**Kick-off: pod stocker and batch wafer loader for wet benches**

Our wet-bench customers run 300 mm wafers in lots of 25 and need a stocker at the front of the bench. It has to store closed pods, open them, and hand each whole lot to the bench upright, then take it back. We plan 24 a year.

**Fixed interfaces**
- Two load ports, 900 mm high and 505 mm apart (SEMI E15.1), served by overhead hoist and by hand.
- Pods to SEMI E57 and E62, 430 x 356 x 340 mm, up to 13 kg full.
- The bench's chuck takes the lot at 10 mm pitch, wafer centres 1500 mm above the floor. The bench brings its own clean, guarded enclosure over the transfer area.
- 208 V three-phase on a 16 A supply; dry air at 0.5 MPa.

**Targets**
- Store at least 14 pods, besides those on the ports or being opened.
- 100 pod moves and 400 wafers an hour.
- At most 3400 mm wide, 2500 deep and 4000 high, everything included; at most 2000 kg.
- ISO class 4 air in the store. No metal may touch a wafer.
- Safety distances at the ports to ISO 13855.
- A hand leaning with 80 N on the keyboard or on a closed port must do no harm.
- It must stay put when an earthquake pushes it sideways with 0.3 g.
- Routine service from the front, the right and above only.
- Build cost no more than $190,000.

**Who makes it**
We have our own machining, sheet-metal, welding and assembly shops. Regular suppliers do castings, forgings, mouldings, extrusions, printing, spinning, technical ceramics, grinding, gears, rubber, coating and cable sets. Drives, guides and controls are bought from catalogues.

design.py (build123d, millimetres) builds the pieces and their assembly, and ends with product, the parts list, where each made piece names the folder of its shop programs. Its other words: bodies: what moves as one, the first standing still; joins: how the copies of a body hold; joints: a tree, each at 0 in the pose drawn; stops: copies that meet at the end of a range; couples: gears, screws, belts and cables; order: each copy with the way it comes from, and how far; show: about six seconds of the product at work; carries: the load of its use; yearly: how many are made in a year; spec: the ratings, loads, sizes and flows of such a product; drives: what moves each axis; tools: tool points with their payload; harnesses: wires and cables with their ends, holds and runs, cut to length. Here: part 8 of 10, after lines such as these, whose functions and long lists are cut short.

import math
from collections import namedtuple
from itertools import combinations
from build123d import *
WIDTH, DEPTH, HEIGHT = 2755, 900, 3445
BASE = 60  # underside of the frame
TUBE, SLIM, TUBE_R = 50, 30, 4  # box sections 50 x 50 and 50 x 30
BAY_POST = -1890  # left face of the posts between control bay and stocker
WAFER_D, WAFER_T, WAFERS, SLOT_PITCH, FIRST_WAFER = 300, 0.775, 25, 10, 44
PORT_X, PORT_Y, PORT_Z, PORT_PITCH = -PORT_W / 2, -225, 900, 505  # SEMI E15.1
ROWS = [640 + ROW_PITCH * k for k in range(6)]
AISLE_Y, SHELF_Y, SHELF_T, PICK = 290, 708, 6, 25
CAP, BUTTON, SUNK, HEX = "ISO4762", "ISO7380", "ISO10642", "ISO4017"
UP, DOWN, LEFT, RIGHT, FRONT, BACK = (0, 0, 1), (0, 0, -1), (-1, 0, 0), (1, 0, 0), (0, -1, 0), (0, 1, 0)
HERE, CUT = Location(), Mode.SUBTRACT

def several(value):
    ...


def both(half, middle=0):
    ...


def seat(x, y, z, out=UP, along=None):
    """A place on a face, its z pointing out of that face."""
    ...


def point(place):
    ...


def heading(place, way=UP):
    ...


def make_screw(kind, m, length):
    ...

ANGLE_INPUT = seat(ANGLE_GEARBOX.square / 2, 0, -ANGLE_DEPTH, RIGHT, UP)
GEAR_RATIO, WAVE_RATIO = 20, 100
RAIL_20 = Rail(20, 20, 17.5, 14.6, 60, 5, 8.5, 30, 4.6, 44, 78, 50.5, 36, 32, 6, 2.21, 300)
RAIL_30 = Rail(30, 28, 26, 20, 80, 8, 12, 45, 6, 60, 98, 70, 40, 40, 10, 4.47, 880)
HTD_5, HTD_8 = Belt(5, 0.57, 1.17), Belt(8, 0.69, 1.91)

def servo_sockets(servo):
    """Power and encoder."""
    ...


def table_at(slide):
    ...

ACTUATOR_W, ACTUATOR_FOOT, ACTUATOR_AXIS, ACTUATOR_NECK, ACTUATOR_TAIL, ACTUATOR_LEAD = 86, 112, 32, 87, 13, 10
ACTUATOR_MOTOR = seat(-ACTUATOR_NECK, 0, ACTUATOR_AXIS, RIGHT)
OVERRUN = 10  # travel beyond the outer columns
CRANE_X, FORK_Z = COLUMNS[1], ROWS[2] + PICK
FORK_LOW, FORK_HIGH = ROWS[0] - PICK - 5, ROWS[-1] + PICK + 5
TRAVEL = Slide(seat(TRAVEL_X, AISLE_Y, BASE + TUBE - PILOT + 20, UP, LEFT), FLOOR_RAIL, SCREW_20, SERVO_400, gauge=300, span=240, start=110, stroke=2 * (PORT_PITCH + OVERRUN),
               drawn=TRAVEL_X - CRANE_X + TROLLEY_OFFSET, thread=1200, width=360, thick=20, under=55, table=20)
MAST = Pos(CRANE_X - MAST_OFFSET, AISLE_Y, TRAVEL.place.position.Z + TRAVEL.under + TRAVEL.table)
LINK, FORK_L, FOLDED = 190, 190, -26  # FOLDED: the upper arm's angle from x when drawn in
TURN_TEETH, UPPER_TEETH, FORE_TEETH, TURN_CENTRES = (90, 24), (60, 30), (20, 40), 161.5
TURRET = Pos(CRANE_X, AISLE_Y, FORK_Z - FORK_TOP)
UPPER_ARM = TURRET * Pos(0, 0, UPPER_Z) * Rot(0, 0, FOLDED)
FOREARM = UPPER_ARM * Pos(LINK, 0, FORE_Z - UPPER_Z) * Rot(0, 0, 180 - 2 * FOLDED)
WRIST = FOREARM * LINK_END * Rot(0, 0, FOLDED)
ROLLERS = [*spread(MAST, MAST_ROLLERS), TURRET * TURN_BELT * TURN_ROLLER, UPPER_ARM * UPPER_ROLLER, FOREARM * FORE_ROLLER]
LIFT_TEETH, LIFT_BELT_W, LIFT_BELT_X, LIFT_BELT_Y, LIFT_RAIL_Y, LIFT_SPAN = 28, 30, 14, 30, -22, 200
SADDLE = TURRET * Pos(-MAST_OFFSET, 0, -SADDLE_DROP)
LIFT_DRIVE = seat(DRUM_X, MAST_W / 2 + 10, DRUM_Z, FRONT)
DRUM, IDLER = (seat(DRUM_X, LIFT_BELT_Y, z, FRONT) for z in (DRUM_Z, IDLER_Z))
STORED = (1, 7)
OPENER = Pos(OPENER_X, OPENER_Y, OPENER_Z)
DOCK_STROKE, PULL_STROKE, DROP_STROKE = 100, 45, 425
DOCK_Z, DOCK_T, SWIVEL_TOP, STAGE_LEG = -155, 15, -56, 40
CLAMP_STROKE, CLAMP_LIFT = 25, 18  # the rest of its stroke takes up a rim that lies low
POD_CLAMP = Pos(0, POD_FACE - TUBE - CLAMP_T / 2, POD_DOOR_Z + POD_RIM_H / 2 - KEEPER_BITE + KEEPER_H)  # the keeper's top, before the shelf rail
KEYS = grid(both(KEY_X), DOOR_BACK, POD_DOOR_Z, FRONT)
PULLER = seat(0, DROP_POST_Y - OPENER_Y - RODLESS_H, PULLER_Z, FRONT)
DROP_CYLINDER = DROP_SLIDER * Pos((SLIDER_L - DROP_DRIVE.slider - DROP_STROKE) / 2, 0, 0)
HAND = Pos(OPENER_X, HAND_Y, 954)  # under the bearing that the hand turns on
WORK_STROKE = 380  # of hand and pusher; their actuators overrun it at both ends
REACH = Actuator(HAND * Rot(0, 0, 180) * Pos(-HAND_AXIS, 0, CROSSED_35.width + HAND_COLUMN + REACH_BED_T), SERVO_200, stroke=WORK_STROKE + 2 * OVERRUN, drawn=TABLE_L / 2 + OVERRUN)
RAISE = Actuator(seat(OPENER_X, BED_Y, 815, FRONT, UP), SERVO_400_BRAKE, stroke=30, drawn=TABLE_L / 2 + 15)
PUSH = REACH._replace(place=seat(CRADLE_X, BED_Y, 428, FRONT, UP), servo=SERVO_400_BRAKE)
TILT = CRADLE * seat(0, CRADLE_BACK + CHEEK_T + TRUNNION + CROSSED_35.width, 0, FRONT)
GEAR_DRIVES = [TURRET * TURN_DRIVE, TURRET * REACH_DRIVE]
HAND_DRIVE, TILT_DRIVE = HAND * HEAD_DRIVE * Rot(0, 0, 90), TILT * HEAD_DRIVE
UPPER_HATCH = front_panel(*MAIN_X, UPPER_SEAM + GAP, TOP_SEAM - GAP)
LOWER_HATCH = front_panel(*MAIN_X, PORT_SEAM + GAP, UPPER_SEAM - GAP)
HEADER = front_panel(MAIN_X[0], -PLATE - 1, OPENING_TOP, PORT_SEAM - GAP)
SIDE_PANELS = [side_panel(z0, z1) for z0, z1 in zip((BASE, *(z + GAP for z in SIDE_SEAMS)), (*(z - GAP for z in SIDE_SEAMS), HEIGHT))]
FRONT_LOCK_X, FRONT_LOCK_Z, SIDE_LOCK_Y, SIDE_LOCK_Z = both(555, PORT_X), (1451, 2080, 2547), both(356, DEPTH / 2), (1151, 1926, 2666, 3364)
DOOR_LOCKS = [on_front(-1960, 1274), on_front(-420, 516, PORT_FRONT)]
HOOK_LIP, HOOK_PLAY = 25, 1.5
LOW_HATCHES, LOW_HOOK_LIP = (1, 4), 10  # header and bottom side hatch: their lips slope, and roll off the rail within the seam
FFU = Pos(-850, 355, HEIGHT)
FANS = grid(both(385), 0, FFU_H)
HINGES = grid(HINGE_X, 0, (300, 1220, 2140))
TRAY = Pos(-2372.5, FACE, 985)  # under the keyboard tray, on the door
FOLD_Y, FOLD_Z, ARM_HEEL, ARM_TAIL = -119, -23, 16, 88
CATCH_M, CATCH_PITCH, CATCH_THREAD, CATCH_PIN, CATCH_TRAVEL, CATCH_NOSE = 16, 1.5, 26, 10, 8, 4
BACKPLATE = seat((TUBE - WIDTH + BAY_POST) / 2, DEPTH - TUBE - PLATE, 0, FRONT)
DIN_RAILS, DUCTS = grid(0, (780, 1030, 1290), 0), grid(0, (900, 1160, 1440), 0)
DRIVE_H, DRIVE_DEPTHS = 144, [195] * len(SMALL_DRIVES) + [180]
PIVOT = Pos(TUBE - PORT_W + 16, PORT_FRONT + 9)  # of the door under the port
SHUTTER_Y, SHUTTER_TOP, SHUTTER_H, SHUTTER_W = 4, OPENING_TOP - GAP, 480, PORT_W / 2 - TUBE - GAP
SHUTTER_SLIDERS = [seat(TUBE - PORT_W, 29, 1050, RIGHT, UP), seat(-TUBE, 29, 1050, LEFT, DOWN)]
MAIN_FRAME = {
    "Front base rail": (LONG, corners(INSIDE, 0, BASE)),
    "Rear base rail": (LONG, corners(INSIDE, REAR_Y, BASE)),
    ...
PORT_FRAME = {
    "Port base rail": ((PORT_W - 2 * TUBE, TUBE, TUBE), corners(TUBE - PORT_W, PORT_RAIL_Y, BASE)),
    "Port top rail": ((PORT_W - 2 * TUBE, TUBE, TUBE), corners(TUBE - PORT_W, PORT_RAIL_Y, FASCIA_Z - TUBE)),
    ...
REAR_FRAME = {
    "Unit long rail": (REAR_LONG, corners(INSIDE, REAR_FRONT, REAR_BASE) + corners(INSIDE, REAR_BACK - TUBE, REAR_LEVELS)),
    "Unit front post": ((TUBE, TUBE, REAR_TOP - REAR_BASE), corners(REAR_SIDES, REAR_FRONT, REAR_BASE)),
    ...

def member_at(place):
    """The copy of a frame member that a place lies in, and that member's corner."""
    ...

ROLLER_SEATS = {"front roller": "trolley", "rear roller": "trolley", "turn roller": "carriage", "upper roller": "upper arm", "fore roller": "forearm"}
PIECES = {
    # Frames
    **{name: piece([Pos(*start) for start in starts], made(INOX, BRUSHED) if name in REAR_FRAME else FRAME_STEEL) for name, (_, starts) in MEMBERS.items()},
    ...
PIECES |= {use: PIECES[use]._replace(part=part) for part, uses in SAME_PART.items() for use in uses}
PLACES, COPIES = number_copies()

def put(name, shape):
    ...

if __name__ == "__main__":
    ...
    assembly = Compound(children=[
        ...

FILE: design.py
        *put("Button screw M4x8", make_screw(BUTTON, 4, 8)),  # Button screw M4x8
        *put("Cap screw M3x14", make_screw(CAP, 3, 14)),  # Cap screw M3x14
        *put("Cap screw M3x20", make_screw(CAP, 3, 20)),  # Cap screw M3x20
        *put("Cap screw M3x55", make_screw(CAP, 3, 55)),  # Cap screw M3x55

        *put("Cap screw M4x8", make_screw(CAP, 4, 8)),  # Cap screw M4x8
        *put("Cap screw M4x12", make_screw(CAP, 4, 12)),  # Cap screw M4x12
        *put("Cap screw M4x18", make_screw(CAP, 4, 18)),  # Cap screw M4x18
        *put("Cap screw M4x20", make_screw(CAP, 4, 20)),  # Cap screw M4x20
        *put("Cap screw M4x35", make_screw(CAP, 4, 35)),  # Cap screw M4x35
        *put("Cap screw M4x55", make_screw(CAP, 4, 55)),  # Cap screw M4x55
        *put("Cap screw M4x70", make_screw(CAP, 4, 70)),  # Cap screw M4x70
        *put("Cap screw M5x12", make_screw(CAP, 5, 12)),  # Cap screw M5x12
        *put("Cap screw M5x16", make_screw(CAP, 5, 16)),  # Cap screw M5x16
        *put("Cap screw M5x20", make_screw(CAP, 5, 20)),  # Cap screw M5x20
        *put("Cap screw M5x25", make_screw(CAP, 5, 25)),  # Cap screw M5x25
        *put("Cap screw M5x30", make_screw(CAP, 5, 30)),  # Cap screw M5x30
        *put("Cap screw M5x50", make_screw(CAP, 5, 50)),  # Cap screw M5x50
        *put("Cap screw M6x12", make_screw(CAP, 6, 12)),  # Cap screw M6x12
        *put("Cap screw M6x16", make_screw(CAP, 6, 16)),  # Cap screw M6x16
        *put("Cap screw M6x20", make_screw(CAP, 6, 20)),  # Cap screw M6x20
        *put("Cap screw M6x30", make_screw(CAP, 6, 30)),  # Cap screw M6x30
        *put("Cap screw M6x45", make_screw(CAP, 6, 45)),  # Cap screw M6x45
        *put("Cap screw M8x16", make_screw(CAP, 8, 16)),  # Cap screw M8x16
        *put("Cap screw M8x25", make_screw(CAP, 8, 25)),  # Cap screw M8x25
        *put("Cap screw M8x30", make_screw(CAP, 8, 30)),  # Cap screw M8x30
        *put("Cap screw M8x100", make_screw(CAP, 8, 100)),  # Cap screw M8x100
        *put("Cap screw M10x30", make_screw(CAP, 10, 30)),  # Cap screw M10x30
        *put("Countersunk screw M3x12", make_screw(SUNK, 3, 12)),  # Countersunk screw M3x12
        *put("Countersunk screw M5x16", make_screw(SUNK, 5, 16)),  # Countersunk screw M5x16
        *put("Countersunk screw M5x55", make_screw(SUNK, 5, 55)),  # Countersunk screw M5x55
        *put("Countersunk screw M6x12", make_screw(SUNK, 6, 12)),  # Countersunk screw M6x12
        *put("Hexagon bolt M12x30", make_screw(HEX, 12, 30)),  # Hexagon bolt M12x30
    ])


# ======== Copies and joins


def copies(name, *numbers):
    return [COPIES[name][k - 1] for k in numbers] or COPIES[name]


def named(*what):
    """Copies by their names; the name of a piece stands for all its copies."""
    found = []
    for name in (name for item in what for name in several(item)):
        line, _, number = name.rpartition("-")
        found += copies(name) if name in PIECES else copies(line, int(number)) if line in PIECES else [name]
    return found


def place_of(copy):
    name, number = named(copy)[0].rsplit("-", 1)
    return PLACES[name][int(number) - 1]


def shared(many, few):
    """Deals the many out to the few in equal runs."""
    return [(one, few[k * len(few) // len(many)]) for k, one in enumerate(many)]


def bodies():
    members = {"frame": []}
    for name, entry in PIECES.items():
        for copy, body in shared(copies(name), entry.bodies):
            members.setdefault(body, []).append(copy)
    return members


def joined(how, what, *to):
    return [[a, b, how] for a, b in shared(named(what), named(*to))]


def frame_welds(frame):
    """A weld wherever the end of one member butts on another."""
    tubes = [(copy, start, size) for name, (size, starts) in frame.items() for copy, start in zip(copies(name), starts)]
    welds = []
    for (a, p, s), (b, q, t) in combinations(tubes, 2):
        laps = sorted(min(p[k] + s[k], q[k] + t[k]) - max(p[k], q[k]) for k in range(3))
        if abs(laps[0]) < 0.01 and laps[1] > TUBE / 2:
            welds.append([a, b, "weld"])
    return welds


def welded_in(name, offset):
    """Welds each copy to the frame member that lies at an offset from it."""
    return [[copy, "{}-{}".format(*member_at(place_of(copy) * offset)), "weld"] for copy in copies(name)]


HATCHES = ("Header", "Lower hatch", "Upper hatch", "Bottom side hatch", "Lower side hatch", "Upper side hatch", "Top side hatch")
HATCH_HOOKS = named("Low hatch hook-1", copies("Hatch hook", 1, 2), "Low hatch hook-2", copies("Hatch hook", 3, 4, 5))
LAMP_NAMES = ("Yellow lamp", "Green lamp", "Orange lamp", "Red lamp")
RAIL_ROWS = (["Terminal strip"], ["Main breaker", "Branch breaker", "Contactor", "Power supply"], ["Controller", "Signal module", "Safety relay", "Network switch"])
JOINS = [
    *frame_welds(MAIN_FRAME),
    *frame_welds(PORT_FRAME),
    *frame_welds(REAR_FRAME),
    *joined("weld", ["Port base rail", "Port top rail", "Box front rail"], "Guard post-1"),
    *joined("weld", ["Port base rail", "Port top rail"], "Guard post-2"),
    *welded_in("Post plug", Pos(0, 0, 1)),
    *welded_in("Eye plug", Pos(0, 0, 1)),
    *welded_in("Foot plug", Pos(0, 0, 1)),
    *welded_in("Tapped boss", Pos(0, 0, 1)),
    *welded_in("Post cap", Pos(0, 0, -1)),
    *welded_in("Docking tab", Pos(0, -1, 1)),
    *joined("weld", "Anchor back", "Anchor foot"),
    *joined("weld", "Anchor gusset", "Anchor foot"),
    *joined("weld", "Anchor gusset", "Anchor back"),
    *joined("weld", HATCH_HOOKS, HATCHES),
    *joined("weld", "Inlet guard", "Fan hood"),
    *joined("weld", ["Fan channel", "Filter clamp"], "Fan housing"),
    *joined("weld", ["Main roof", "Roof channel"], "Filter tray"),
    *joined("weld", ["Front base rail", "Main front rail-1"], "Shutter guide"),
    *joined("weld", ["Low spine rail", "Spine rail-1"], "Tie bar"),
    *joined("weld", ["Front base rail", "Rear base rail", "Side base rail", "Wall rail-1", "Bed bearer"], "Floor guard"),
    *joined("weld", "Travel stop", copies("Bed bearer", 1, 3)),
    *joined("weld", copies("Wall rail", 1, 2, 2, 3), "Lower partition", "Upper partition"),
    *joined("weld", "Bay base rail", "Bay floor"),
    *joined("weld", ["Front bay post-1", "Mid front rail-1"], "Mid low panel"),
    *joined("weld", ["Door stiffener", "Door channel", "Door hinge", "Tray bracket", "Tray backing"], "Control door"),
    *joined("weld", "Tie strip", "Anchor wall panel", "Control door", "Control door"),
    *joined("weld", "Target pad", "Control door", "Service door"),
    *joined("weld", "Frame hinge", "Front bay post-2"),
    *joined("weld", "Lock keeper", "Front bay post-1"),
    *joined("weld", ["Tray arm", "Tray cover"], "Tray pan"),
    *(weld for member in ("Guard post", "Guard rail", "Port rear post") for weld in joined("weld", member, "Left guard", "Right guard")),
    *joined("weld", "Fascia end", "Fascia"),
    *joined("weld", "Air panel", "Port base rail"),
    *joined("weld", "Window frame", "Left guard", "Right guard"),
    *joined("weld", "Pivot plate", "Port base rail", "Port top rail"),
    *joined("weld", ["Box side rail-2", "Box front rail-2"], "Box lid"),
    *joined("weld", "Shutter bracket", "Left shutter", "Right shutter"),
    *joined("weld", ["Mast foot", "Chain guide", "Lift stop"], "Mast"),
    *joined("press", "Coupling pin", "Shelf", "Port stage", "Opener stage", "Fork"),
    *joined("press", "Pivot pin", "Pivot plate"),
    *joined("press", "Earth stud", "Backplate", "Main roof", "Tray backing-1"),
    *joined("press", "Post pulley", "Elbow post"),
    *joined("press", "Lift pulley rim", "Lift pulley", "Lift idler"),
    *joined("press", "Turn pulley rim", "Turn pulley"),
    *joined("press", "Door pin", "Port door"),
    *joined("press", "Idler outer ring", "Lift idler"),
    *joined("press", ["Fixed bearing", "Free bearing"], "Ball screw"),  # close fits, which the units' own lock nut and circlip hold
    *joined("clamp", ["Ball screw", "Travel servo shaft"], "Coupling"),
    *(join for axis in ("Raise", "Reach", "Push") for join in joined("clamp", f"{axis} servo shaft", f"{axis} spindle")),
    *(join for row, rail in zip(RAIL_ROWS, copies("DIN rail")) for join in joined("snap", row, rail)),
    *joined("snap", "Flush pull", "Control door", "Service door"),
    *joined("snap", "Lock barrel", HATCHES),
    *joined("snap", "Door lock barrel", "Control door", "Service door"),
    *joined("snap", LAMP_NAMES, "Fascia"),
    *joined("snap", "Fan inlet", "Main roof"),
    *joined("glue", "Window seal", "Window frame"),
    *joined("glue", "Shutter pane", "Left shutter", "Right shutter"),
    *joined("glue", "Gauge pane", "Service door"),
    *joined("glue", "Screen glass", "Screen"),
    *joined("glue", "Suction cup", "Port door"),
    *(join for pod, k in zip(copies("Stored pod"), STORED) for pin in copies("Coupling pin", *range(3 * k - 2, 3 * k + 1)) for join in joined("rests", pod, pin)),
    *(["Carried pod-1", pin, "rests"] for pin in copies("Coupling pin")[-3:]),
    *(["Docked pod-1", pin, "rests"] for pin in copies("Coupling pin")[-6:-3]),
    *(["Pod door-1", pin, "rests"] for pin in copies("Door pin")),  # latched in the pod, or held by keys and vacuum
    *([wafer, blade, "rests"] for wafer, blade in zip(copies("Wafer"), copies("Blade")[::WAFERS - 1])),
]

# ======== Axes


def joint(name, kind, on, moves, place, span=None, way=UP, **more):
    return {"name": name, "type": kind, "on": on, "moves": moves, "at": point(place), "axis": heading(place, way)} | ({"range": list(span)} if span else {}) | more


def rotor(name, on, place, way=UP):
    return joint(name, "hinge", on, name, place, way=way)


def reach_for(y):
    """How far the shoulder turns to bring the pod's axis to y."""
    return round(math.degrees(math.asin((abs(y - AISLE_Y) - FORK_L) / (2 * LINK))) - FOLDED, 2)


def geared_to(follows, drive, ratio, *between):
    return {"follows": follows, "drive": drive, "ratio": ratio, "between": named(*between), "unit": True}


def belted(follows, drive, belt, *between):
    return {"follows": follows, "drive": drive, "between": named(*between), "belt": f"{belt}-1"}


def drive(name, fixed, moving, rated, peak, speed, brake=False):
    return {"joint": name, "by": named(fixed, moving), "rated": rated, "peak": peak, "speed": speed, "brake": brake}


def ends(name, *pairs):
    span = next(j["range"] for j in JOINTS if j["name"] == name)
    return [{"joint": name, "at": at, "between": named(pair)} for at, pair in shared(span, pairs)]


PORT_LIFT = PORT_Z + PICK - FORK_Z
DOOR_DOWN = {"door pull": PULL_STROKE, "door lift": -DROP_STROKE}
JOINTS = [
    joint("travel", "slide", "frame", "trolley", table_at(TRAVEL), both(TRAVEL.stroke / 2), LEFT),
    rotor("travel screw", "frame", place_of("Ball screw-1")),
    joint("lift", "slide", "trolley", "carriage", SADDLE, (FORK_LOW - FORK_Z, FORK_HIGH - FORK_Z)),
    rotor("lift pulley", "trolley", MAST * DRUM),
    rotor("lift rotor", "trolley", MAST * LIFT_DRIVE),
    rotor("lift idler", "trolley", MAST * IDLER),
    joint("turn", "hinge", "carriage", "turret", TURRET, (0, 180)),
    rotor("turn pulley", "carriage", GEAR_DRIVES[0]),
    rotor("turn rotor", "carriage", GEAR_DRIVES[0]),
    joint("reach", "hinge", "turret", "upper arm", UPPER_ARM, (0, reach_for(PORT_Y)), after={"right shutter": -SHUTTER_H, "travel": PORT_PITCH, "lift": PORT_LIFT, "turn": 180}),
    rotor("reach rotor", "turret", GEAR_DRIVES[1]),
    joint("elbow", "hinge", "upper arm", "forearm", FOREARM),
    joint("wrist", "hinge", "forearm", "fork", WRIST),
    *(rotor(name, on, place) for (name, on), place in zip(ROLLER_SEATS.items(), ROLLERS)),
    joint("left shutter", "slide", "frame", "left shutter", Pos(SHUTTER_SLIDERS[0].position), (-SHUTTER_H, 0)),
    joint("right shutter", "slide", "frame", "right shutter", Pos(SHUTTER_SLIDERS[1].position), (-SHUTTER_H, 0)),
    joint("pod clamp", "slide", "frame", "pod clamp", OPENER * POD_CLAMP, (0, CLAMP_LIFT)),
    joint("dock", "slide", "frame", "dock", OPENER * Pos(0, 0, DOCK_Z), (-DOCK_STROKE, 0), BACK, after={"pod clamp": CLAMP_LIFT}),
    joint("pod turn", "hinge", "dock", "opener stage", OPENER * Pos(0, 0, SWIVEL_TOP), (0, 180), after={"pod clamp": CLAMP_LIFT, "dock": -DOCK_STROKE}),
    joint("door lift", "slide", "frame", "door lift", OPENER * DROP_CYLINDER, (-DROP_STROKE, 0), RIGHT, after={"door pull": PULL_STROKE}),
    joint("door pull", "slide", "door lift", "port door", OPENER * PULLER, (0, PULL_STROKE), DOWN),
    joint("left key", "hinge", "port door", "left key", OPENER * KEYS[0], (0, 90)),
    joint("right key", "hinge", "port door", "right key", OPENER * KEYS[1], (0, 90)),
    joint("hand lift", "slide", "frame", "hand lift", table_at(RAISE), both(RAISE.stroke / 2), RIGHT),
    rotor("raise spindle", "frame", RAISE.place * ACTUATOR_MOTOR),
    joint("hand turn", "hinge", "hand lift", "hand slide", HAND, (0, 90), after=DOOR_DOWN),
    rotor("hand turn rotor", "hand lift", HAND_DRIVE),
    joint("hand reach", "slide", "hand slide", "hand", table_at(REACH), (-OVERRUN, WORK_STROKE + OVERRUN), RIGHT),
    rotor("reach spindle", "hand slide", REACH.place * ACTUATOR_MOTOR),
    joint("tilt", "hinge", "frame", "cradle", TILT, (0, 90)),
    rotor("tilt rotor", "frame", TILT_DRIVE * ANGLE_INPUT),
    joint("pusher", "slide", "frame", "pusher", table_at(PUSH), (-OVERRUN, WORK_STROKE + OVERRUN), RIGHT, after={"tilt": 90}),
    rotor("push spindle", "frame", PUSH.place * ACTUATOR_MOTOR),
    rotor("left fan", "frame", FFU * FANS[0]),
    rotor("right fan", "frame", FFU * FANS[1]),
    joint("control door", "hinge", "frame", "control door", HINGES[0], (0, 195), DOWN, after={"control lock": 90}, holds_by="hand", lifts_off=True),
    joint("control lock", "hinge", "control door", "control lock", DOOR_LOCKS[0], (0, 90), holds_by=named("Door lock barrel-1", "Door lock plug-1")),
    joint("tray catch", "slide", "control door", "tray catch", place_of("Index plunger pin"), (0, CATCH_TRAVEL), holds_by=named("Index plunger body", "Index plunger pin")),
    joint("keyboard tray", "hinge", "control door", "keyboard tray", TRAY * seat(0, FOLD_Y, FOLD_Z, RIGHT), (0, 90), after={"tray catch": CATCH_TRAVEL}, holds_by=named("Index plunger pin", "Tray arm-2")),
    joint("service door", "hinge", "frame", "service door", PIVOT * Pos(0, 0, BASE), (0, 125), DOWN, after={"service lock": 90}, holds_by="hand"),
    joint("service lock", "hinge", "service door", "service lock", DOOR_LOCKS[1], (0, 90), holds_by=named("Door lock barrel-2", "Door lock plug-2")),
]
END_STOPS = [
    *ends("travel", ("Trolley", "Travel buffer-2"), ("Trolley", "Travel buffer-1")),
    *ends("lift", ("Saddle", "Lift buffer-1"), ("Saddle", "Lift buffer-2")),
    *ends("left shutter", ("Shutter slider-1", "Shutter cylinder-1")),
    *ends("right shutter", ("Shutter slider-2", "Shutter cylinder-2")),
    *ends("pod clamp", ("Pod keeper", "Docked pod"), ("Clamp plate", "Clamp cylinder")),
    *ends("dock", ("Dock rod", "Dock cylinder")),
    *ends("door lift", ("Drop slider", "Drop cylinder")),
    *ends("door pull", ("Port door", "Port plate"), ("Puller plate", "Puller body")),
    *ends("hand lift", ("Raise table", "Raise actuator")),
    *ends("hand reach", ("Reach table", "Reach actuator")),
    *ends("pusher", ("Push table", "Push actuator")),
    *ends("tray catch", ("Index plunger pin", "Index plunger body")),
    *ends("keyboard tray", ("Tray arm-2", "Tray bracket-2")),
]
COUPLES = [
    geared_to("travel screw", "travel", 360 / TRAVEL.screw.lead, "Ball screw", "Ball nut"),
    *({"follows": roller, "drive": "travel", "between": [copy, "Guide beam-1"], "friction": True} for roller, copy in zip(("front roller", "rear roller"), copies("Guide roller"))),
    belted("lift pulley", "lift", "Lift belt", "Lift pulley", "Belt clamp") | {"ratio": 360 / (LIFT_TEETH * HTD_8.pitch)},
    belted("lift idler", "lift pulley", "Lift belt", "Lift idler", "Lift pulley"),
    geared_to("lift rotor", "lift pulley", GEAR_RATIO, "Lift rotor", "Lift output"),
    belted("turn pulley", "turn", "Turn belt", "Turn pulley", "Turret") | {"ratio": TURN_TEETH[0] / TURN_TEETH[1]},
    geared_to("turn rotor", "turn pulley", GEAR_RATIO, "Axis rotor-1", "Axis output-1"),
    geared_to("reach rotor", "reach", GEAR_RATIO, "Axis rotor-2", "Axis output-2"),
    belted("elbow", "reach", "Upper belt", "Elbow pulley", "Sun pulley") | {"ratio": -UPPER_TEETH[0] / UPPER_TEETH[1]},
    belted("wrist", "elbow", "Fore belt", "Wrist pulley", "Post pulley") | {"ratio": -FORE_TEETH[0] / FORE_TEETH[1]},
    belted("turn roller", "turn pulley", "Turn belt", "Guide roller-3", "Turn pulley") | {"crossed": True},  # the rollers turn backwards on the backs of open belts
    belted("upper roller", "elbow", "Upper belt", "Guide roller-4", "Elbow pulley") | {"crossed": True},
    belted("fore roller", "wrist", "Fore belt", "Guide roller-5", "Wrist pulley") | {"crossed": True},
    geared_to("raise spindle", "hand lift", -360 / ACTUATOR_LEAD, "Raise spindle", "Raise table"),
    geared_to("reach spindle", "hand reach", -360 / ACTUATOR_LEAD, "Reach spindle", "Reach table"),
    geared_to("push spindle", "pusher", -360 / ACTUATOR_LEAD, "Push spindle", "Push table"),
    geared_to("hand turn rotor", "hand turn", WAVE_RATIO, "Hand rotor", "Hand output"),
    geared_to("tilt rotor", "tilt", GEAR_RATIO, "Tilt rotor", "Tilt output"),
]
DRIVES = [  # servos: 0.64, 1.27 and 2.39 N m, three times that at peak; cylinders at 0.5 MPa
    drive("travel", "Travel servo", "Travel servo shaft", 350, 1050, 600),
    drive("lift", "Lift motor", "Lift rotor", 1200, 3400, 560, brake=True),
    drive("turn", "Axis motor-1", "Axis rotor-1", 18, 40, 120),  # the drive limits the torque to what the belt bears
    drive("reach", "Axis motor-2", "Axis rotor-2", 23, 55, 90),  # a full pod takes 8 N m; the drive trips at 16, which is 335 N in the upper belt
    drive("left shutter", "Shutter cylinder-1", "Shutter slider-1", 155, 155, 250, brake=True),
    drive("right shutter", "Shutter cylinder-2", "Shutter slider-2", 155, 155, 250, brake=True),
    drive("pod clamp", "Clamp cylinder", "Clamp plate", 75, 100, 50),
    drive("dock", "Dock cylinder", "Dock rod", 130, 155, 80),
    drive("pod turn", "Swivel body", "Swivel table", 5, 5, 60),
    drive("door lift", "Drop cylinder", "Drop slider", 245, 245, 200, brake=True),
    drive("door pull", "Puller body", "Puller plate", 115, 155, 50),
    drive("left key", "Key actuator-1", "Key shaft-1", 0.7, 0.7, 180),
    drive("right key", "Key actuator-2", "Key shaft-2", 0.7, 0.7, 180),
    drive("hand lift", "Raise servo", "Raise servo shaft", 700, 2100, 50, brake=True),
    drive("hand turn", "Hand gearbox", "Hand rotor", 24, 54, 60),  # the drive limits the torque to what the gear bears
    drive("hand reach", "Reach servo", "Reach servo shaft", 350, 1050, 300),
    drive("tilt", "Tilt motor", "Tilt rotor", 23, 40, 45, brake=True),
    drive("pusher", "Push servo", "Push servo shaft", 700, 2100, 200, brake=True),
    drive("left fan", "Fan motor-1", "Fan wheel-1", 0.7, 1, 11400),
    drive("right fan", "Fan motor-2", "Fan wheel-2", 0.7, 1, 11400),
]
CYCLE = [
    (1.5, {"travel": PORT_PITCH, "lift": PORT_LIFT, "turn": 180, "right shutter": -SHUTTER_H, "left shutter": -SHUTTER_H, "hand reach": WORK_STROKE, "left key": 90, "right key": 90}),
    (1.2, {"reach": reach_for(PORT_Y), "hand reach": 0, "door pull": PULL_STROKE}),
    (0.8, {"lift": PORT_LIFT - PICK + 10, "door lift": -DROP_STROKE}),
    (0.8, {"lift": PORT_LIFT, "hand turn": 90, "tray catch": CATCH_TRAVEL}),
    (1.2, {"reach": 0, "tilt": 90, "keyboard tray": 90}),
    (1.5, {"travel": -PORT_PITCH, "lift": ROWS[-1] + PICK - FORK_Z, "turn": 0, "right shutter": 0, "left shutter": 0, "pusher": WORK_STROKE}),
    (1, {"reach": reach_for(SHELF_Y), "hand reach": WORK_STROKE, "keyboard tray": 0}),
    (0.5, {"lift": ROWS[-1] + 1 - FORK_Z, "hand lift": -3, "tray catch": 0}),
]

# ======== Order of assembly


def first(*what):
    return [{"put": named(*what)}]


def bring(way, travel, *what):
    """One step from one side; what is named together goes in together."""
    return [{"put": named(*what), "from": list(way), "travel": travel}]


def stack(way, travel, *what):
    return [step for item in what for step in bring(way, travel, item)]


def lead(path, *what):
    return [{"put": named(*what), "path": [list(move) for move in path]}]


def fit(travel, *what, way=UP):
    """Each copy comes in along an axis of its own."""
    sides = {}
    for copy in named(*what):
        sides.setdefault(tuple(heading(place_of(copy), way)), []).append(copy)
    return [step for side, some in sides.items() for step in bring(side, travel, some)]


def screw_in(*what):
    lengths = [int(named(item)[0].split("x")[-1].split("-")[0]) for item in what]
    return [step for item, length in zip(what, lengths) for step in fit(length + 15, item)]


def onward(steps, *moves):
    """The same steps, with a longer way in."""
    return [{key: step[key] for key in ("put", "turn") if key in step} | {"path": [list(move) for move in (Vector(step["from"]) * step["travel"], *moves) if any(move)]} for step in steps]


def screw_rail(screws, carriages, rail, shift):
    """The carriages are pushed aside for the screws that they cover."""
    covered = [s for s in copies(screws) if any((place_of(s).position - place_of(c).position).length < rail.block_l / 2 + 9 for c in copies(carriages))]
    aside = {"aside": {carriage: list(shift) for carriage in copies(carriages)}}
    return screw_in([s for s in copies(screws) if s not in covered]) + [step | aside for step in screw_in(covered)]


def turn_in(plug):
    """A hatch lock's plug comes from the open back, between the pods and the right side, and goes in unlocked."""
    place = place_of(plug)
    x, _, z = point(place * Pos(0, 0, -80))
    turn = {"turn": {"at": point(place), "axis": heading(place), "angle": -90 * heading(place, BACK)[2]}}
    return onward([step | turn for step in fit(80, plug, way=DOWN)], (-130 - x, 0, 0), (0, 0, FRONT_LOCK_Z[1] - z))


def wind(belt):
    return [{"put": named(belt), "in_place": "wound"}]


def in_turn(*runs):
    return [step for run in runs for step in run]


def group(name, *runs):
    return [{"group": name, "steps": in_turn(*runs)}]


def feet(*numbers):
    return bring(DOWN, 90, copies("Levelling foot", *numbers))


def actuator_steps(axis):
    return in_turn(
        bring(heading(place_of(f"{axis} actuator-1")), 70, f"{axis} actuator", f"{axis} spindle", f"{axis} table"), screw_in(f"{axis} actuator screw"),
        fit(40, f"{axis} servo", f"{axis} servo shaft", way=DOWN), fit(160, f"{axis} servo screw"), fit(60, f"{axis} hub screw"))


def gear_motor_steps(axis, k=1, along=None, moves=()):
    """The screws come in from the side; along: only that way is free; moves: the motor's further way out."""
    flange, screws = place_of(f"{axis} gearbox-{k}"), []
    for screw in copies(f"{axis} gearbox screw")[4 * k - 4:4 * k]:
        aside = place_of(screw).position - flange.position
        screws += onward(fit(60, screw), Vector(along) * 2 * aside.dot(Vector(along)) if along else aside)
    return onward(bring(heading(flange, DOWN), 60, [f"{axis} {part}-{k}" for part in ("gearbox", "output", "motor", "rotor") if f"{axis} {part}" in PIECES]), *moves) + screws


def roller_steps(*numbers):
    return bring(UP, 70, copies("Roller eccentric", *numbers), copies("Guide roller", *numbers)) + screw_in(copies("Roller screw", *numbers))


def with_set_screw(hub, k, *more):
    return group(hub.lower(), first(hub), fit(40, f"Set screw-{k}", *more))


def door_lock_steps(k):
    return in_turn(fit(40, f"Door lock barrel-{k}"), fit(40, f"Door lock plug-{k}", way=DOWN))


def door_switch_steps(k):
    return fit(20, f"Door switch-{k}", way=LEFT) + screw_in(copies("Door switch screw", 2 * k - 1, 2 * k))


def door_target_steps(k):
    return stack(BACK, 30, f"Target pad-{k}", f"Door target-{k}") + screw_in(copies("Target screw", 2 * k - 1, 2 * k))


def hatch_steps(k, name):
    """A hatch tips about its lower edge; the tall one, whose hook lies higher, is eased up in its seam as it tips."""
    locks, panel = (2 * k - 1, 2 * k), (HEADER, LOWER_HATCH, UPPER_HATCH, *SIDE_PANELS)[k - 1]
    before, angle, lift = {"Header": (0, 14, 1), "Bottom side hatch": (150, 1.2, LOW_HOOK_LIP)}.get(name, (0, 3, HOOK_LIP))
    built = group(name.lower(), first(name), fit(30, HATCH_HOOKS[k - 1], way=DOWN), fit(40, copies("Lock barrel", *locks)))
    tip = {"turn": {"at": point(panel.place * Pos(0, -panel.h / 2, before)), "axis": heading(panel.place, RIGHT), "angle": angle}}
    return built + [step | tip for step in lead([(0, 0, lift), Vector(heading(panel.place)) * 70], "@" + name.lower())]


PINS = copies("Coupling pin")
FRAME_STEPS = in_turn(
    first("Front base rail"), stack(BACK, 60, ["Bed bearer", "Side base rail"], "Rear base rail"),
    stack(RIGHT, 80, ["Front corner post", "Rear corner post"], copies("Side rail")[:5], "Side top rail"), bring(UP, 60, "Mid post"),
    bring(FRONT, 60, "Main front rail", "Mid front rail"),
    stack(LEFT, 60, ["Shelf rail", "Rear top rail", "Guide beam", "Roof bearer"], ["Front bay post-1", "Rear bay post-1"], [*copies("Wall rail")[:3], "Side rail-6"]),
    stack(LEFT, 60, ["Bay base rail", "Bay rear rail", "Bay front rail"], ["Front bay post-2", "Rear bay post-2"], copies("Wall rail")[3:]),
    bring(BACK, 60, "Opener post"), bring(FRONT, 60, "Opener bearer", "Lock keeper", "Shutter guide"), bring(DOWN, 20, "Floor guard"),
    fit(30, "Post plug", "Eye plug", way=DOWN), fit(60, copies("Tapped boss")[:5], copies("Tapped boss")[7:]), bring(LEFT, 40, "Lower partition", "Upper partition"),
    bring(UP, 30, "Travel stop", "Bay floor"), bring(FRONT, 40, "Mid low panel"), feet(1, 2, 3, 4, 5, 8),
    group("anchor wall", first("Anchor wall panel"), fit(20, "Tie strip-1")), stack(LEFT, 40, "@anchor wall", "Wall panel"), screw_in("Lower wall screw", "Upper wall screw"),
    bring(UP, 30, "Bay roof"), bring(BACK, 30, "Bay back sheet"), screw_in("Bay roof screw", "Bay sheet screw"),
    fit(55, copies("Hatch switch")[:3], "Shutter switch", way=DOWN), onward(fit(55, copies("Hatch switch")[3:], way=DOWN), (0, 0, -100), (0, DEPTH, 0)))
TRAVEL_STEPS = in_turn(
    bring(UP, 60, "Travel bed", "Floor grille"), screw_in("Travel bed screw", "Grille screw"),
    bring(UP, 60, "Travel rail", "Travel carriage"), screw_rail("Travel rail screw", "Travel carriage", RAIL_30, (120, 0, 0)), fit(30, "Travel buffer"),
    group("spindle", first("Ball screw", "Ball nut"), bring(LEFT, 640, "Nut block"), screw_in("Ball nut screw"),
          bring(LEFT, 30, "Free support", "Free bearing"), stack(RIGHT, 80, ["Fixed support", "Fixed bearing"], "Coupling")),
    bring(UP, 70, "@spindle"), screw_in("Fixed support screw", "Free support screw"),
    lead([(30, 0, 0), (0, 0, 120)], "Travel motor plate"), screw_in("Travel plate screw"), bring(RIGHT, 40, "Travel servo", "Travel servo shaft"), screw_in("Travel servo screw", "Coupling screw"),
    bring(UP, 30, "Trolley"), screw_in("Trolley screw", "Nut block screw"))
ARM_STEPS = in_turn(
    bring(DOWN, 30, "Turn outer ring", "Turn inner ring"), screw_in("Turn bearing screw"), bring(UP, 30, "Turret"), screw_in("Turret screw"),
    gear_motor_steps("Axis", 1), bring(UP, 30, "@turn pulley"), wind("Turn belt"), roller_steps(3),
    stack(UP, 50, "Upper arm", ["Shoulder outer ring", "Shoulder inner ring"]), screw_in("Shoulder outer screw", "Shoulder inner screw"),
    bring(UP, 40, "Sun pulley"), screw_in("Sun pulley screw"), gear_motor_steps("Axis", 2), stack(UP, 60, "Shoulder hub", "Elbow post"), fit(55, "Set screw-2"),
    group("forearm", first("Forearm"), bring(DOWN, 20, "Elbow pulley"), stack(UP, 40, ["Elbow outer ring", "Elbow inner ring"], ["Wrist outer ring", "Wrist inner ring"]),
          screw_in("Elbow screw", "Wrist outer screw"), bring(UP, 30, "Wrist pulley"), screw_in("Wrist inner screw")),
    bring(UP, 70, "@forearm"), screw_in("Elbow post screw"), bring(UP, 30, "Post pulley"), wind("Upper belt"), wind("Fore belt"), roller_steps(4, 5),
    lead([Vector(heading(UPPER_ARM, LEFT)) * 50, Vector(heading(UPPER_ARM, BACK)) * 130], "Upper arm lid"), screw_in("Upper lid screw", "Hub screw"), bring(UP, 30, "Forearm lid"), screw_in("Forearm lid screw"),
    bring(UP, 30, "Fork"), screw_in("Fork screw"), fit(20, PINS[-3:]))
CRANE_STEPS = in_turn(
    with_set_screw("Turn pulley", 1, "Turn pulley rim"), group("lift pulley", first("Lift pulley"), fit(40, copies("Lift pulley rim", 1, 2))),
    group("idler", first("Lift idler"), fit(10, copies("Lift pulley rim", 3, 4)), bring(BACK, 20, "Idler outer ring-1", "Idler inner ring-1"), bring(FRONT, 20, "Idler outer ring-2", "Idler inner ring-2")),
    group("carriage", first("Saddle"), stack(RIGHT, 30, "Carriage deck", "Carriage rib"), screw_in("Carriage deck screw", "Rib back screw", "Rib top screw"), bring(DOWN, 20, "Pod seat sensor")),
    group("crane", first("Mast foot"), bring(UP, 30, "Mast"), bring(LEFT, 40, "Chain guide"), stack(RIGHT, 40, "Lift stop", "Lift chain"),
          onward(fit(45, "Lift chain screw"), (0, -70, 0)), fit(20, "Lift chain nut"),
          bring(RIGHT, 60, "Lift rail", "Lift carriage"), screw_rail("Lift rail screw", "Lift carriage", RAIL_30, (0, 0, 400)), fit(30, "Lift buffer"),
          bring(BACK, 30, "Lift motor plate"), screw_in("Lift plate screw"), bring(RIGHT, 110, "@lift pulley"),
          bring(RIGHT, 110, "@idler"), bring(UP, 110, "Idler sleeve"), bring(BACK, 170, "Idler axle"), bring(UP, 30, "Mast cap"), screw_in("Mast cap screw"),
          bring(BACK, 70, "Belt clamp"), bring(RIGHT, 50, "Belt anchor"),
          bring(RIGHT, 40, "@carriage"), screw_in("Saddle screw", "Belt clamp screw"), ARM_STEPS),
    lead([(0, 0, 3), (0, 240, 0), (0, 0, HEIGHT)], "@crane"),  # lowered through the roof
    stack(UP, 32, *copies("Mast foot screw")[::-1]), gear_motor_steps("Lift"), fit(80, "Set screw-5"),
    wind("Lift belt"), roller_steps(1, 2), screw_in("Jack screw"),  # the belt's ends go into the slack clamp, which is then drawn tight
    bring(UP, 30, "Travel chain"), screw_in("Travel chain screw"), lead([(0, 0, 120), (0, 480, 0)], "Chain carrier"), screw_in("Chain carrier screw"))
STORE_STEPS = in_turn(
    bring(BACK, 60, "Port plate"), screw_in("Port plate screw"), stack(UP, 30, "Shelf", "Dock base"), screw_in("Shelf screw", "Dock base screw"), fit(20, PINS[:-12]),
    bring(UP, 40, "Dock rail", "Dock carriage"), screw_rail("Dock rail screw", "Dock carriage", RAIL_20, (0, -DOCK_STROKE, 0)),
    group("dock cylinder", first("Dock bracket"), bring(BACK, 50, "Dock cylinder", "Dock rod"), bring(FRONT, 30, "Dock plate")),
    bring(UP, 40, "@dock cylinder"), fit(90, "Dock bracket screw"), screw_in("Dock plate screw"),
    bring(UP, 30, "Swivel body", "Swivel table"), fit(70, "Swivel screw"), bring(UP, 30, "Turntable"), screw_in("Turntable screw"),
    group("opener stage", first("Opener stage"), fit(20, PINS[-6:-3])), bring(DOWN, 20, copies("Presence sensor")[2:]),
    stack(UP, 30, "Stage leg", "@opener stage"), screw_in("Opener stage screw"),
    fit(60, "Shutter cylinder", "Shutter slider"), screw_in("Shutter cylinder screw"),
    group("left shutter", first("Left shutter"), bring(BACK, 30, "Shutter bracket-1"), bring(BACK, 20, "Shutter pane-1"), screw_in(copies("Pane screw")[:4])),
    group("right shutter", first("Right shutter"), bring(BACK, 30, "Shutter bracket-2"), bring(BACK, 20, "Shutter pane-2"), screw_in(copies("Pane screw")[4:])),
    stack(FRONT, 60, "@left shutter", "@right shutter"), onward(screw_in("Shutter screw"), (0, 60, 0)),
    group("pod clamp", first("Clamp cylinder", "Clamp plate"), bring(DOWN, 20, "Pod keeper"), screw_in("Pod keeper screw")),
    lead([(0, 0, PICK), (PORT_PITCH, 0, 0)], "Docked pod"), lead([(0, -5, 0), (260, 0, 0)], "@pod clamp"), screw_in("Clamp cylinder screw"), stack(UP, PICK, "Stored pod", "Carried pod"))
BAY_STEPS = in_turn(
    group("backplate", first("Backplate"), fit(20, "Earth stud-1", way=DOWN)), screw_in("Earth screw-1"),
    fit(20, copies("Wall grommet")[:-2], "Deck grommet-3", "Mains gland"), fit(20, "Mains gland nut"),
    lead([(0, -400, 0), (-14, 0, 0), (0, -520, 0)], "@backplate"),  # past the lock keeper
    bring(FRONT, 40, "DIN rail", "Duct", "Servo drive", "Lift servo drive"), screw_in("Earth screw-2", "Backplate screw", "DIN rail screw", "Duct screw", "Servo drive screw"),
    stack(FRONT, 40, *RAIL_ROWS, ["Lacing bar", "Earth nut-1"]), screw_in("Lacing screw"), door_switch_steps(1))
BAY_PANEL_SCREWS = [screw for screw in copies("Panel screw") if place_of(screw).position.X < BAY_POST]
PANEL_STEPS = in_turn(
    bring(FRONT, 40, "Mid panel", "Camera panel", "Tower panel", "Mid top panel", "Bay top panel", "Main top panel"),
    onward(screw_in(BAY_PANEL_SCREWS), (0, 0, -80), (0, DEPTH, 0)), screw_in([screw for screw in copies("Panel screw") if screw not in BAY_PANEL_SCREWS]),
    *[hatch_steps(k, name) for k, name in enumerate(HATCHES, 1)][::-1], *map(turn_in, copies("Lock plug")),
    bring(FRONT, 30, "Tower base", "Blue lens", "Green lens", "Yellow lens", "Red lens", "Tower cap"), bring(FRONT, 30, "Camera", "Camera lens"), fit(20, "Fitting nut"),
    bring(BACK, 30, "Bay back panel", "Main back panel", "Main back sheet"), screw_in("Back panel screw", "Main sheet screw"), fit(20, copies("Wall grommet")[-2:]),
    *(group(f"anchor {k}", first(f"Anchor foot-{k}"), stack(UP, 110, f"Anchor back-{k}", copies("Anchor gusset", 2 * k - 1, 2 * k))) for k in (1, 2)),
    bring(RIGHT, 40, "@anchor 1"), bring(LEFT, 40, "@anchor 2"), screw_in("Anchor bolt"))
ROOF_STEPS = in_turn(
    *(group(f"hood {k}", first(f"Fan hood-{k}"), bring(UP, 20, f"Inlet guard-{k}")) for k in (1, 2)),
    group("fan unit", first("Fan housing"), stack(DOWN, 60, "Fan channel", "Filter clamp"), bring(UP, 30, "Fan motor", "Fan wheel"), bring(UP, 30, "Fan handle"), screw_in("Fan screw", "Fan handle screw"),
          stack(UP, 90, "@hood 1", "@hood 2"), screw_in("Hood screw"), fit(20, "Fan sockets", "Fan switch"), fit(20, "Fan box nut")),
    group("roof", first("Main roof"), fit(20, "Earth stud-2", way=DOWN), stack(DOWN, 20, "Filter tray", "Roof channel"), fit(30, "Fan inlet"),
          stack(UP, 80, "Earth nut-2", *copies("Filter"), "@fan unit"), screw_in("Fan housing screw")),
    bring(UP, 140, "@roof"), screw_in("Roof screw"), fit(30, "Lanyard eye", "Lifting eye"))
PORT_STEPS = in_turn(
    group("fascia", first("Fascia"), bring(LEFT, 20, "Fascia end-1"), bring(RIGHT, 20, "Fascia end-2"), fit(30, LAMP_NAMES, "Stop guard-3"),
          fit(90, "Stop switch-3", "Stop head-3"), fit(50, "Call button", "Call cap"), fit(46, "Fascia nut")),
    *(group(f"stage {k}", first(f"Port stage-{k}"), fit(40, pins, copies("Seat plunger")[3 * k - 3:3 * k]), bring(DOWN, 20, f"Presence sensor-{k}")) for k, pins in ((1, PINS[-12:-9]), (2, PINS[-9:-6]))),
    group("port", first("Guard post-1"), stack(RIGHT, 60, ["Port base rail", "Port top rail"], "Guard post-2"), stack(BACK, 60, "Port side rail", "Port rear post"),
          bring(UP, 60, "Sill", "Deck rail", "Guard rail"), bring(RIGHT, 30, "Right guard"), stack(LEFT, 60, "Left guard", "Box front rail", "Box post-1", "Box side rail", "Box post-2"),
          bring(UP, 60, "Post cap", copies("Tapped boss", 6, 7), "Box lid", "Air panel"), fit(20, "Window frame"), bring(DOWN, 30, "Foot plug-1"), bring(FRONT, 40, "Pivot plate"), feet(6, 7, 9),
          bring(BACK, 550, "Port pan"), stack(UP, 40, "Deck leg", "Port deck", ["Stage spacer", "Tag reader"], "@stage 1", "@stage 2", "Pod guide"),
          screw_in("Port deck screw", "Stage screw", "Reader screw"), fit(20, "Light curtain"), screw_in("Curtain screw"), fit(20, "Window seal"), fit(20, "Guard pane", "Dome"),
          screw_in("Window screw"), door_switch_steps(2), fit(30, "Air unit", "Valve island", "Port block", "Deck grommet-4"), screw_in("Air unit screw", "Valve screw", "Port block screw")),
    bring(FRONT, 80, "@port"), onward(fit(75, copies("Port bolt", 1, 2)), (100, 0, 0)), onward(fit(75, copies("Port bolt", 3, 4)), (-100, 0, 0)),
    group("service door", first("Service door"), door_target_steps(2), fit(30, "Flush pull-2", "Gauge pane"), door_lock_steps(2)),
    stack(FRONT, 60, "@service door", "Pivot washer"), fit(20, "Pivot pin", way=DOWN),
    bring(FRONT, 100, "@fascia"), onward(screw_in("Fascia screw"), (0, 100, 0)), bring(FRONT, 40, "Port panel", "Box panel"), screw_in("Port panel screw"),
    bring(RIGHT, 20, "Corner cover"), bring(FRONT, 20, "Wide corner cover"), screw_in("Corner cover screw"))
REAR_STEPS = in_turn(
    with_set_screw("Hand column", 3), with_set_screw("Trunnion", 4),
    *(group(f"key {k}", first(f"Key actuator-{k}", f"Key shaft-{k}"), fit(30, f"Latch key-{k}"), fit(20, f"Set screw-{k + 5}")) for k in (1, 2)),
    group("rear frame", first("Unit long rail-1"), stack(BACK, 60, "Unit front post", ["Unit side rail", "Drop post bearer"], "Spine post"), bring(UP, 60, "Drop post"),
          stack(BACK, 60, "Drop post strut", ["Low spine rail", "Spine rail"], "Spine strut", "Unit rear post", copies("Unit long rail", 2, 3), "Docking tab"), bring(UP, 60, "Deck bearer"), bring(FRONT, 30, "Tie bar"),
          bring(DOWN, 30, copies("Foot plug")[1:]), bring(DOWN, 90, "Rear levelling foot"),
          fit(60, "Drop cylinder", "Drop slider", "Drop scale"), screw_in("Drop cylinder screw"), fit(30, "Puller body", "Puller plate"), screw_in("Puller screw"), fit(30, "Opener island"), screw_in("Opener island screw"),
          bring(FRONT, 30, "Door arm"), screw_in("Arm foot screw"), bring(FRONT, 30, "Port door"), screw_in("Door arm screw"), bring(BACK, 40, "Wafer mapper"),
          stack(BACK, 40, "@key 1", "@key 2"), screw_in("Key actuator screw"), fit(30, "Door pin", "Suction cup"), bring(FRONT, 30, "Pod door")),
    bring(BACK, 80, "@rear frame"), fit(75, "Rear bolt"), bring(LEFT, 20, "Box side"), screw_in("Box screw"),
    fit(30, "Raise bed", "Push bed"), screw_in("Raise bed screw", "Push bed screw"), actuator_steps("Raise"), actuator_steps("Push"),
    lead([(0, -5, 0), (0, 0, 160)], "Hand bracket"), bring(FRONT, 30, "Pusher column"), screw_in("Raise table screw"), fit(80, "Push table screw"), bring(BACK, 30, "Tilt stand"), screw_in("Stand screw"),
    bring(UP, 50, "Pusher head"), screw_in("Pusher head screw"), bring(UP, 40, "Pusher comb"), screw_in("Pusher comb screw"),
    fit(30, "Head outer ring-1", "Head inner ring-1"), screw_in(copies("Head screw")[:8]), gear_motor_steps("Hand", along=RIGHT, moves=[(-170, 0, 0), (0, 0, 400)]),
    lead([(0, 0, 5), (0, 2, 0), (0, 0, 340)], "Cradle deck"), lead([(0, 0, 5), (0, 40, 0), (0, 0, 100)], "Hand deck"), screw_in("Rear deck screw"), fit(20, copies("Deck grommet", 1, 2)),

    bring(DOWN, 20, "Wafer sensor"), bring(FRONT, 60, "Docking switch"),
    fit(30, "Head outer ring-2", "Head inner ring-2"), screw_in(copies("Head screw")[8:]), gear_motor_steps("Tilt"),
    stack(UP, 70, "@hand column", "Reach bed"), screw_in("Column screw"), actuator_steps("Reach"), bring(UP, 30, "Hand base"), screw_in("Reach table screw"),
    stack(UP, 20, *copies("Blade")), bring(UP, 290, "Tie rod"), stack(UP, 20, "Blade cap", "Tie nut"), lead([(0, 0, 3), (-WAFER_D, 0, 0)], "Wafer"),
    group("cradle", first("Lower cheek"), stack(UP, 30, copies("Cradle comb")[1:], "Upper cheek"), bring(BACK, 20, "Cradle back"), screw_in(copies("Cradle comb screw")[4:], "Cheek screw")),
    stack(FRONT, 40, "@trunnion", "@cradle"), screw_in("Trunnion screw"), bring(RIGHT, 80, "Cradle comb-1"), screw_in(copies("Cradle comb screw")[:4]),
    *(group(f"cover {k}", first(name), fit(20, f"Cover handle-{k}"), screw_in(copies("Cover handle screw", 2 * k - 1, 2 * k))) for k, name in enumerate(("Lower rear cover", "Upper rear cover"), 1)),
    stack(RIGHT, 20, "@cover 1", "@cover 2"), screw_in("Rear cover screw"),
    bring(LEFT, 20, "Far rear cover"), bring(BACK, 20, "Rear wall"), screw_in("Far cover screw", "Rear wall screw"))
DOOR_STEPS = in_turn(
    group("tray", first("Tray pan"), bring(UP, 110, "Tray cover"), bring(DOWN, 20, "Tray arm"), fit(20, "Keyboard"), fit(90, "Keyboard screw")),
    group("backing", first("Tray backing-1"), fit(20, "Earth stud-3", way=DOWN)),
    group("control door", first("Control door"), stack(BACK, 30, "@backing", ["Tray backing-2", "Door stiffener", "Door channel", *copies("Tie strip", 2, 3)]),
          bring(FRONT, 20, "Tray bracket"), door_target_steps(1), fit(20, "Earth nut-3"),
          fit(50, "Screen", "Screen glass"), bring(BACK, 50, "Screen clamp"), screw_in("Screen screw"),
          fit(30, "Flush pull-1", copies("Stop guard", 1, 2)), fit(90, copies("Stop switch", 1, 2), copies("Stop head", 1, 2)),
          fit(50, "Buzzer"), fit(50, "Reset button", "Reset cap"), fit(50, "Console nut"), door_lock_steps(1)),
    lead([(-20, 0, 0), (0, -80, 0)], "@control door"), bring(LEFT, 20, "Frame hinge", "Door hinge"),
    bring(UP, 50, "@tray"), fit(30, "Tray pivot"), fit(30, "Index plunger body", "Index plunger pin"))

# ======== Wiring. Runs are listed from the control bay outward, and each hold points that way
Node = namedtuple("Node", "name entry spot way label", defaults=("hold",))  # an end has a name, a hold a label; spot: where the free length begins
Cable = namedtuple("Cable", "kind d amps cores")  # cores: net and colour of each
PLUG_L = {"M8": 30, "M12": 40, "M17": 52, "pluggable": 10, "D-sub": 34, "RJ45": 22, "USB-A": 24, "USB-C": 20, "C13": 44, "Micro-Fit": 8, "ferrule": 5, "screw": 2, "ring": 11}
PHASES, DC, EARTH = {"L1": "brown", "L2": "black", "L3": "grey"}, {"+24V": "brown", "0V": "blue"}, {"PE": "green-yellow"}
MAINS_CABLE = Cable("4x2.5 cable 600 V", 9.6, 11, PHASES | EARTH)
MOTOR_CABLE = Cable("4x0.75 screened chain cable 600 V", 6.9, 2.8, {"U": "brown", "V": "black", "W": "grey"} | EARTH)
BRAKE_MOTOR_CABLE = Cable("6x0.75 screened chain cable 600 V", 8.1, 4.4, MOTOR_CABLE.cores | {"brake+": "red", "brake-": "white"})
ENCODER_CABLE = Cable("4x0.25 screened chain cable", 5.3, 0.2, {"5V": "red", "ground": "black", "data+": "green", "data-": "yellow"})
SENSOR_CABLE = Cable("3x0.25 cable", 4.3, 0.03, DC | {"signal": "black"})
CHAIN_SENSOR_CABLE = SENSOR_CABLE._replace(kind="3x0.14 chain cable", d=3.7)
TOWER_CABLE = Cable("5x0.25 cable", 5.2, 0.2, {"0V": "black", "red": "red", "yellow": "yellow", "green": "green", "blue": "blue"})
SAFETY_CABLE = Cable("4x0.25 cable", 4.7, 0.05, {"A out": "brown", "A back": "white", "B out": "blue", "B back": "black"})
DATA_CABLE, SCREEN_CABLE, KEYBOARD_CABLE = Cable("Cat6", 5.8, 0.3, {}), Cable("USB robot cable", 4.5, 0.5, {}), Cable("USB cable", 3.5, 0.1, {})
FAN_CABLE = Cable("3x0.75 cable 600 V", 5.7, 1.7, {"L1": "brown", "L2": "black"} | EARTH)
FAN_LEAD = FAN_CABLE._replace(amps=0.85, cores={"switched L1": "brown", "L2": "black"} | EARTH)
FAN_SWITCH_LEAD = Cable("2x0.75 cable 600 V", 5.6, 1.7, {"L1": "brown", "switched L1": "black"})
DC_CABLE = Cable("2x0.5 robot cable", 5, 1.1, DC)
FIELD_CABLE = Cable("3x0.5 cable", 5.3, 1.1, DC | {"enable": "black"})
LINK_CABLE = Cable("3x0.34 cable", 4.7, 0.5, DC | {"IO-Link": "black"})
STOP_CABLE = SAFETY_CABLE._replace(kind="4x0.25 robot cable", d=4.8)
LAMP_LEAD = Cable("2x0.14 robot cable", 3.5, 0.02, {"on": "brown", "0V": "blue"})
CONTACT_LEAD = Cable("2x0.14 cable", 3.5, 0.01, {"+24V": "brown", "closed": "black"})
BUTTON_LEAD = Cable("4x0.14 robot cable", 3.9, 0.02, DC | {"pressed": "black", "lamp": "white"})
END_SWITCH_LEAD = BUTTON_LEAD._replace(cores=DC | {"in": "black", "out": "white"})
PAIR_LEAD = Cable("4x0.14 twisted pair cable", 3.9, 0.15, DC | {"data+": "green", "data-": "yellow"})
SCALE_LEAD = Cable("6x0.14 twisted pair cable", 4.6, 0.1, PAIR_LEAD.cores | {"clock+": "grey", "clock-": "pink"})
DUMP_LEAD = Cable("6x0.25 cable", 5.4, 0.15, DC | {"coil A": "black", "coil B": "white", "spools home": "grey", "pressure": "pink"})
CURTAIN_CABLE = Cable("4x0.25 cable", 4.7, 0.15, DC | {"channel A": "black", "channel B": "white"})
FEED_HOSE, SUCTION_HOSE, HOSE = Cable("PU hose 8x6", 8, 0, {}), Cable("PU hose 6x4", 6, 0, {}), Cable("PU hose 4x2.5", 4, 0, {})
COMMON_NETS = {*PHASES, *DC, *EARTH, "switched L1"}
LIGHT_CORES = {"PE": 0, "brake+": 0.4, "brake-": 0.4}


def end(name, on, by, place, **more):
    entry = {"on": named(on)[0], "by": by, "at": point(place), "out": heading(place), "row": heading(place, RIGHT)} | more
    return Node(name, entry, (place * Pos(0, 0, PLUG_L.get(by.split()[0], 0))).position, Vector(heading(place)))


def own_lead(name, on, depth):
    """The cable that a unit comes with leaves its back."""
    return end(name, on, "lead", place_of(on) * seat(0, 0, -depth, DOWN))


def breakout(spot, way, **more):
    return Node(None, {"at": point(Pos(spot)), "along": list(way)} | more, Vector(spot), Vector(way))


def ties(on, places, d):
    """Cable ties round a bundle d across that lies on the places; without a piece, on the frame members there."""
    return [breakout((place * Pos(0, 0, d / 2)).position, heading(place, RIGHT), tie=named(on)[0] if on else "{}-{}".format(*member_at(place * Pos(0, 0, -1)))) for place in several(places)]


def stuck(places, d, on=None):
    """The same with self-adhesive clips: on sheet, and on frame members that a panel lies against."""
    return [breakout(hold.spot, hold.entry["along"], by="tape", on=hold.entry["tie"]) for hold in ties(on, places, d)]


def angled(plug, way):
    return plug._replace(entry=plug.entry | {"exit": list(way)}, spot=plug.spot - 25 * plug.way + 40 * Vector(way), way=Vector(way))


def free_length(a, points, b, dressed):
    spots = [a.spot, *points, b.spot]
    if dressed:
        return round(Polyline(*spots).length)
    ways = [a.way, *(((q - p).normalized() + (r - q).normalized()).normalized() for p, q, r in zip(spots, spots[1:], spots[2:])), -b.way if b.name else b.way]
    return math.ceil(1 + sum(Spline(*spots[k:k + 2], tangents=ways[k:k + 2]).length for k in range(len(spots) - 1)))


def run(*stations, within=None, **words):
    return [station for item in stations for station in (item if isinstance(item, list) else [item])], words | ({"in": within} if within else {})


def bow(plug, hold, r):
    """The point to which a cable swings out of a plug that doesn't face its hold."""
    offset = hold.spot - plug.spot
    aside = offset - plug.way * offset.dot(plug.way)
    return [plug.spot + plug.way * r + aside.normalized() * min(r, aside.length / 2)] * (offset.dot(plug.way) < r)


def fan_in(plugs, hold, r=25):
    return [run(plug, bow(plug, hold, r), hold) for plug in plugs]


def fan_out(hold, plugs, r=25):
    return [run(hold, bow(plug, hold, r), plug) for plug in plugs]


def last_before(holds, plug, margin):
    """Of holds that run toward +x, the last that lies a margin before a plug."""
    return [hold for hold in holds if hold.spot.X < plug.spot.X - margin][-1]


def in_chain(fixed, moving, chain, name):
    """The run through an energy chain, from a tie before its fixed end to one behind its moving end."""
    moving.entry["along"] = fixed.entry["along"]
    bend = (place_of(name) * Pos(chain.pitch * chain.links[0], 0)).position
    return run(fixed, moving, chain=True, length=round(math.pi * chain.radius + (2 * bend - fixed.spot - moving.spot).dot(fixed.way)))


def cable(kind, a, b, first=1):
    """Pin for pin, from the pin first of a. Signals are named after b."""
    nets = [net if net in COMMON_NETS else f"{b.name} {net}" for net in kind.cores]
    cores = [[net, str(first + k), str(k + 1), colour, LIGHT_CORES.get(net.split()[-1], kind.amps)] for k, (net, colour) in enumerate(zip(nets, kind.cores.values()))]
    return {"kind": kind.kind, "d": kind.d, "from": a.name, "to": b.name} | ({"cores": cores} if cores else {"amps": kind.amps} if kind.amps else {})


def cables_from(plug, *lines):
    """Cables (kind, far end) that take the pins of one plug in turn."""
    return [cable(kind, plug, far, 1 + sum(len(before.cores) for before, _ in lines[:k])) for k, (kind, far) in enumerate(lines)]


def harness(name, after, runs, cables=(), wires=()):
    ends, holds, vias = {}, {}, []
    for stations, words in runs:
        via, last, points, length, slack = [], None, [], words.pop("length", None), words.pop("slack", 0)
        for station in stations:
            if not isinstance(station, Node):
                points.append(Vector(station))
                continue
            key = station.name or next((key for key, entry in holds.items() if entry is station.entry), f"{station.label} {len(holds) + 1}")
            (ends if station.name else holds)[key] = station.entry
            via += [length or free_length(last, points, station, "dressed" in words) + slack, *(point(Pos(spot)) for spot in points), key] if last else [key]
            last, points = station, []
        vias.append({"via": via} | words)
    return {"name": name, "after": named(after)[0], "ends": ends, "holds": holds, "runs": vias, "cables": list(cables), "wires": list(wires)}


def single(name, after, kind, *stations, **words):
    """A harness of one cable or hose."""
    return harness(name, after, [run(*stations, **words)], [cable(kind, stations[0], stations[-1])])


def in_duct(k, x, depth):
    return breakout((BACKPLATE * DUCTS[k - 1] * Pos(x, 0, depth)).position, RIGHT)


ServoLine = namedtuple("ServoLine", "drive motor cables")


def servo_line(axis, drive, x, motor, servo, exit=None, flange=HERE):
    """Power and encoder cable of an axis, with their plugs under the drive and on the motor."""
    power = BRAKE_MOTOR_CABLE if "brake" in servo.name else MOTOR_CABLE
    plugs = zip(("power", "encoder"), (f"pluggable 5.08 {len(power.cores)}", "D-sub 9"), (f"M17 {len(power.cores)}", "M12 4"), (100, 145), servo_sockets(servo))
    pairs = [(end(f"{axis} drive {what}", drive, near, place_of(drive) * seat(x, -DRIVE_H / 2, z, FRONT, UP), keyed="labels"), end(f"{axis} {what}", motor, far, place_of(motor) * flange * socket, keyed="labels"))
             for what, near, far, z, socket in plugs]
    pairs = [(near, angled(far, exit) if exit else far) for near, far in pairs]
    return ServoLine(*zip(*pairs), [cable(kind, *pair) for kind, pair in zip((power, ENCODER_CABLE), pairs)])


def from_drives(riser, lines, *signal):
    """The lines of the drives pass before the top duct, and join a signal's lead over the first tie at the backplate's edge."""
    joint = breakout(riser[0].spot + (0, -45, 140), DOWN)
    sweeps = [run(plug, ((plug.spot.X + joint.spot.X) / 2, plug.spot.Y + 8, joint.spot.Z + 65), joint) for line in lines for plug in line.drive]
    return [*sweeps, run(*signal, joint), run(joint, riser, cover="ties")]
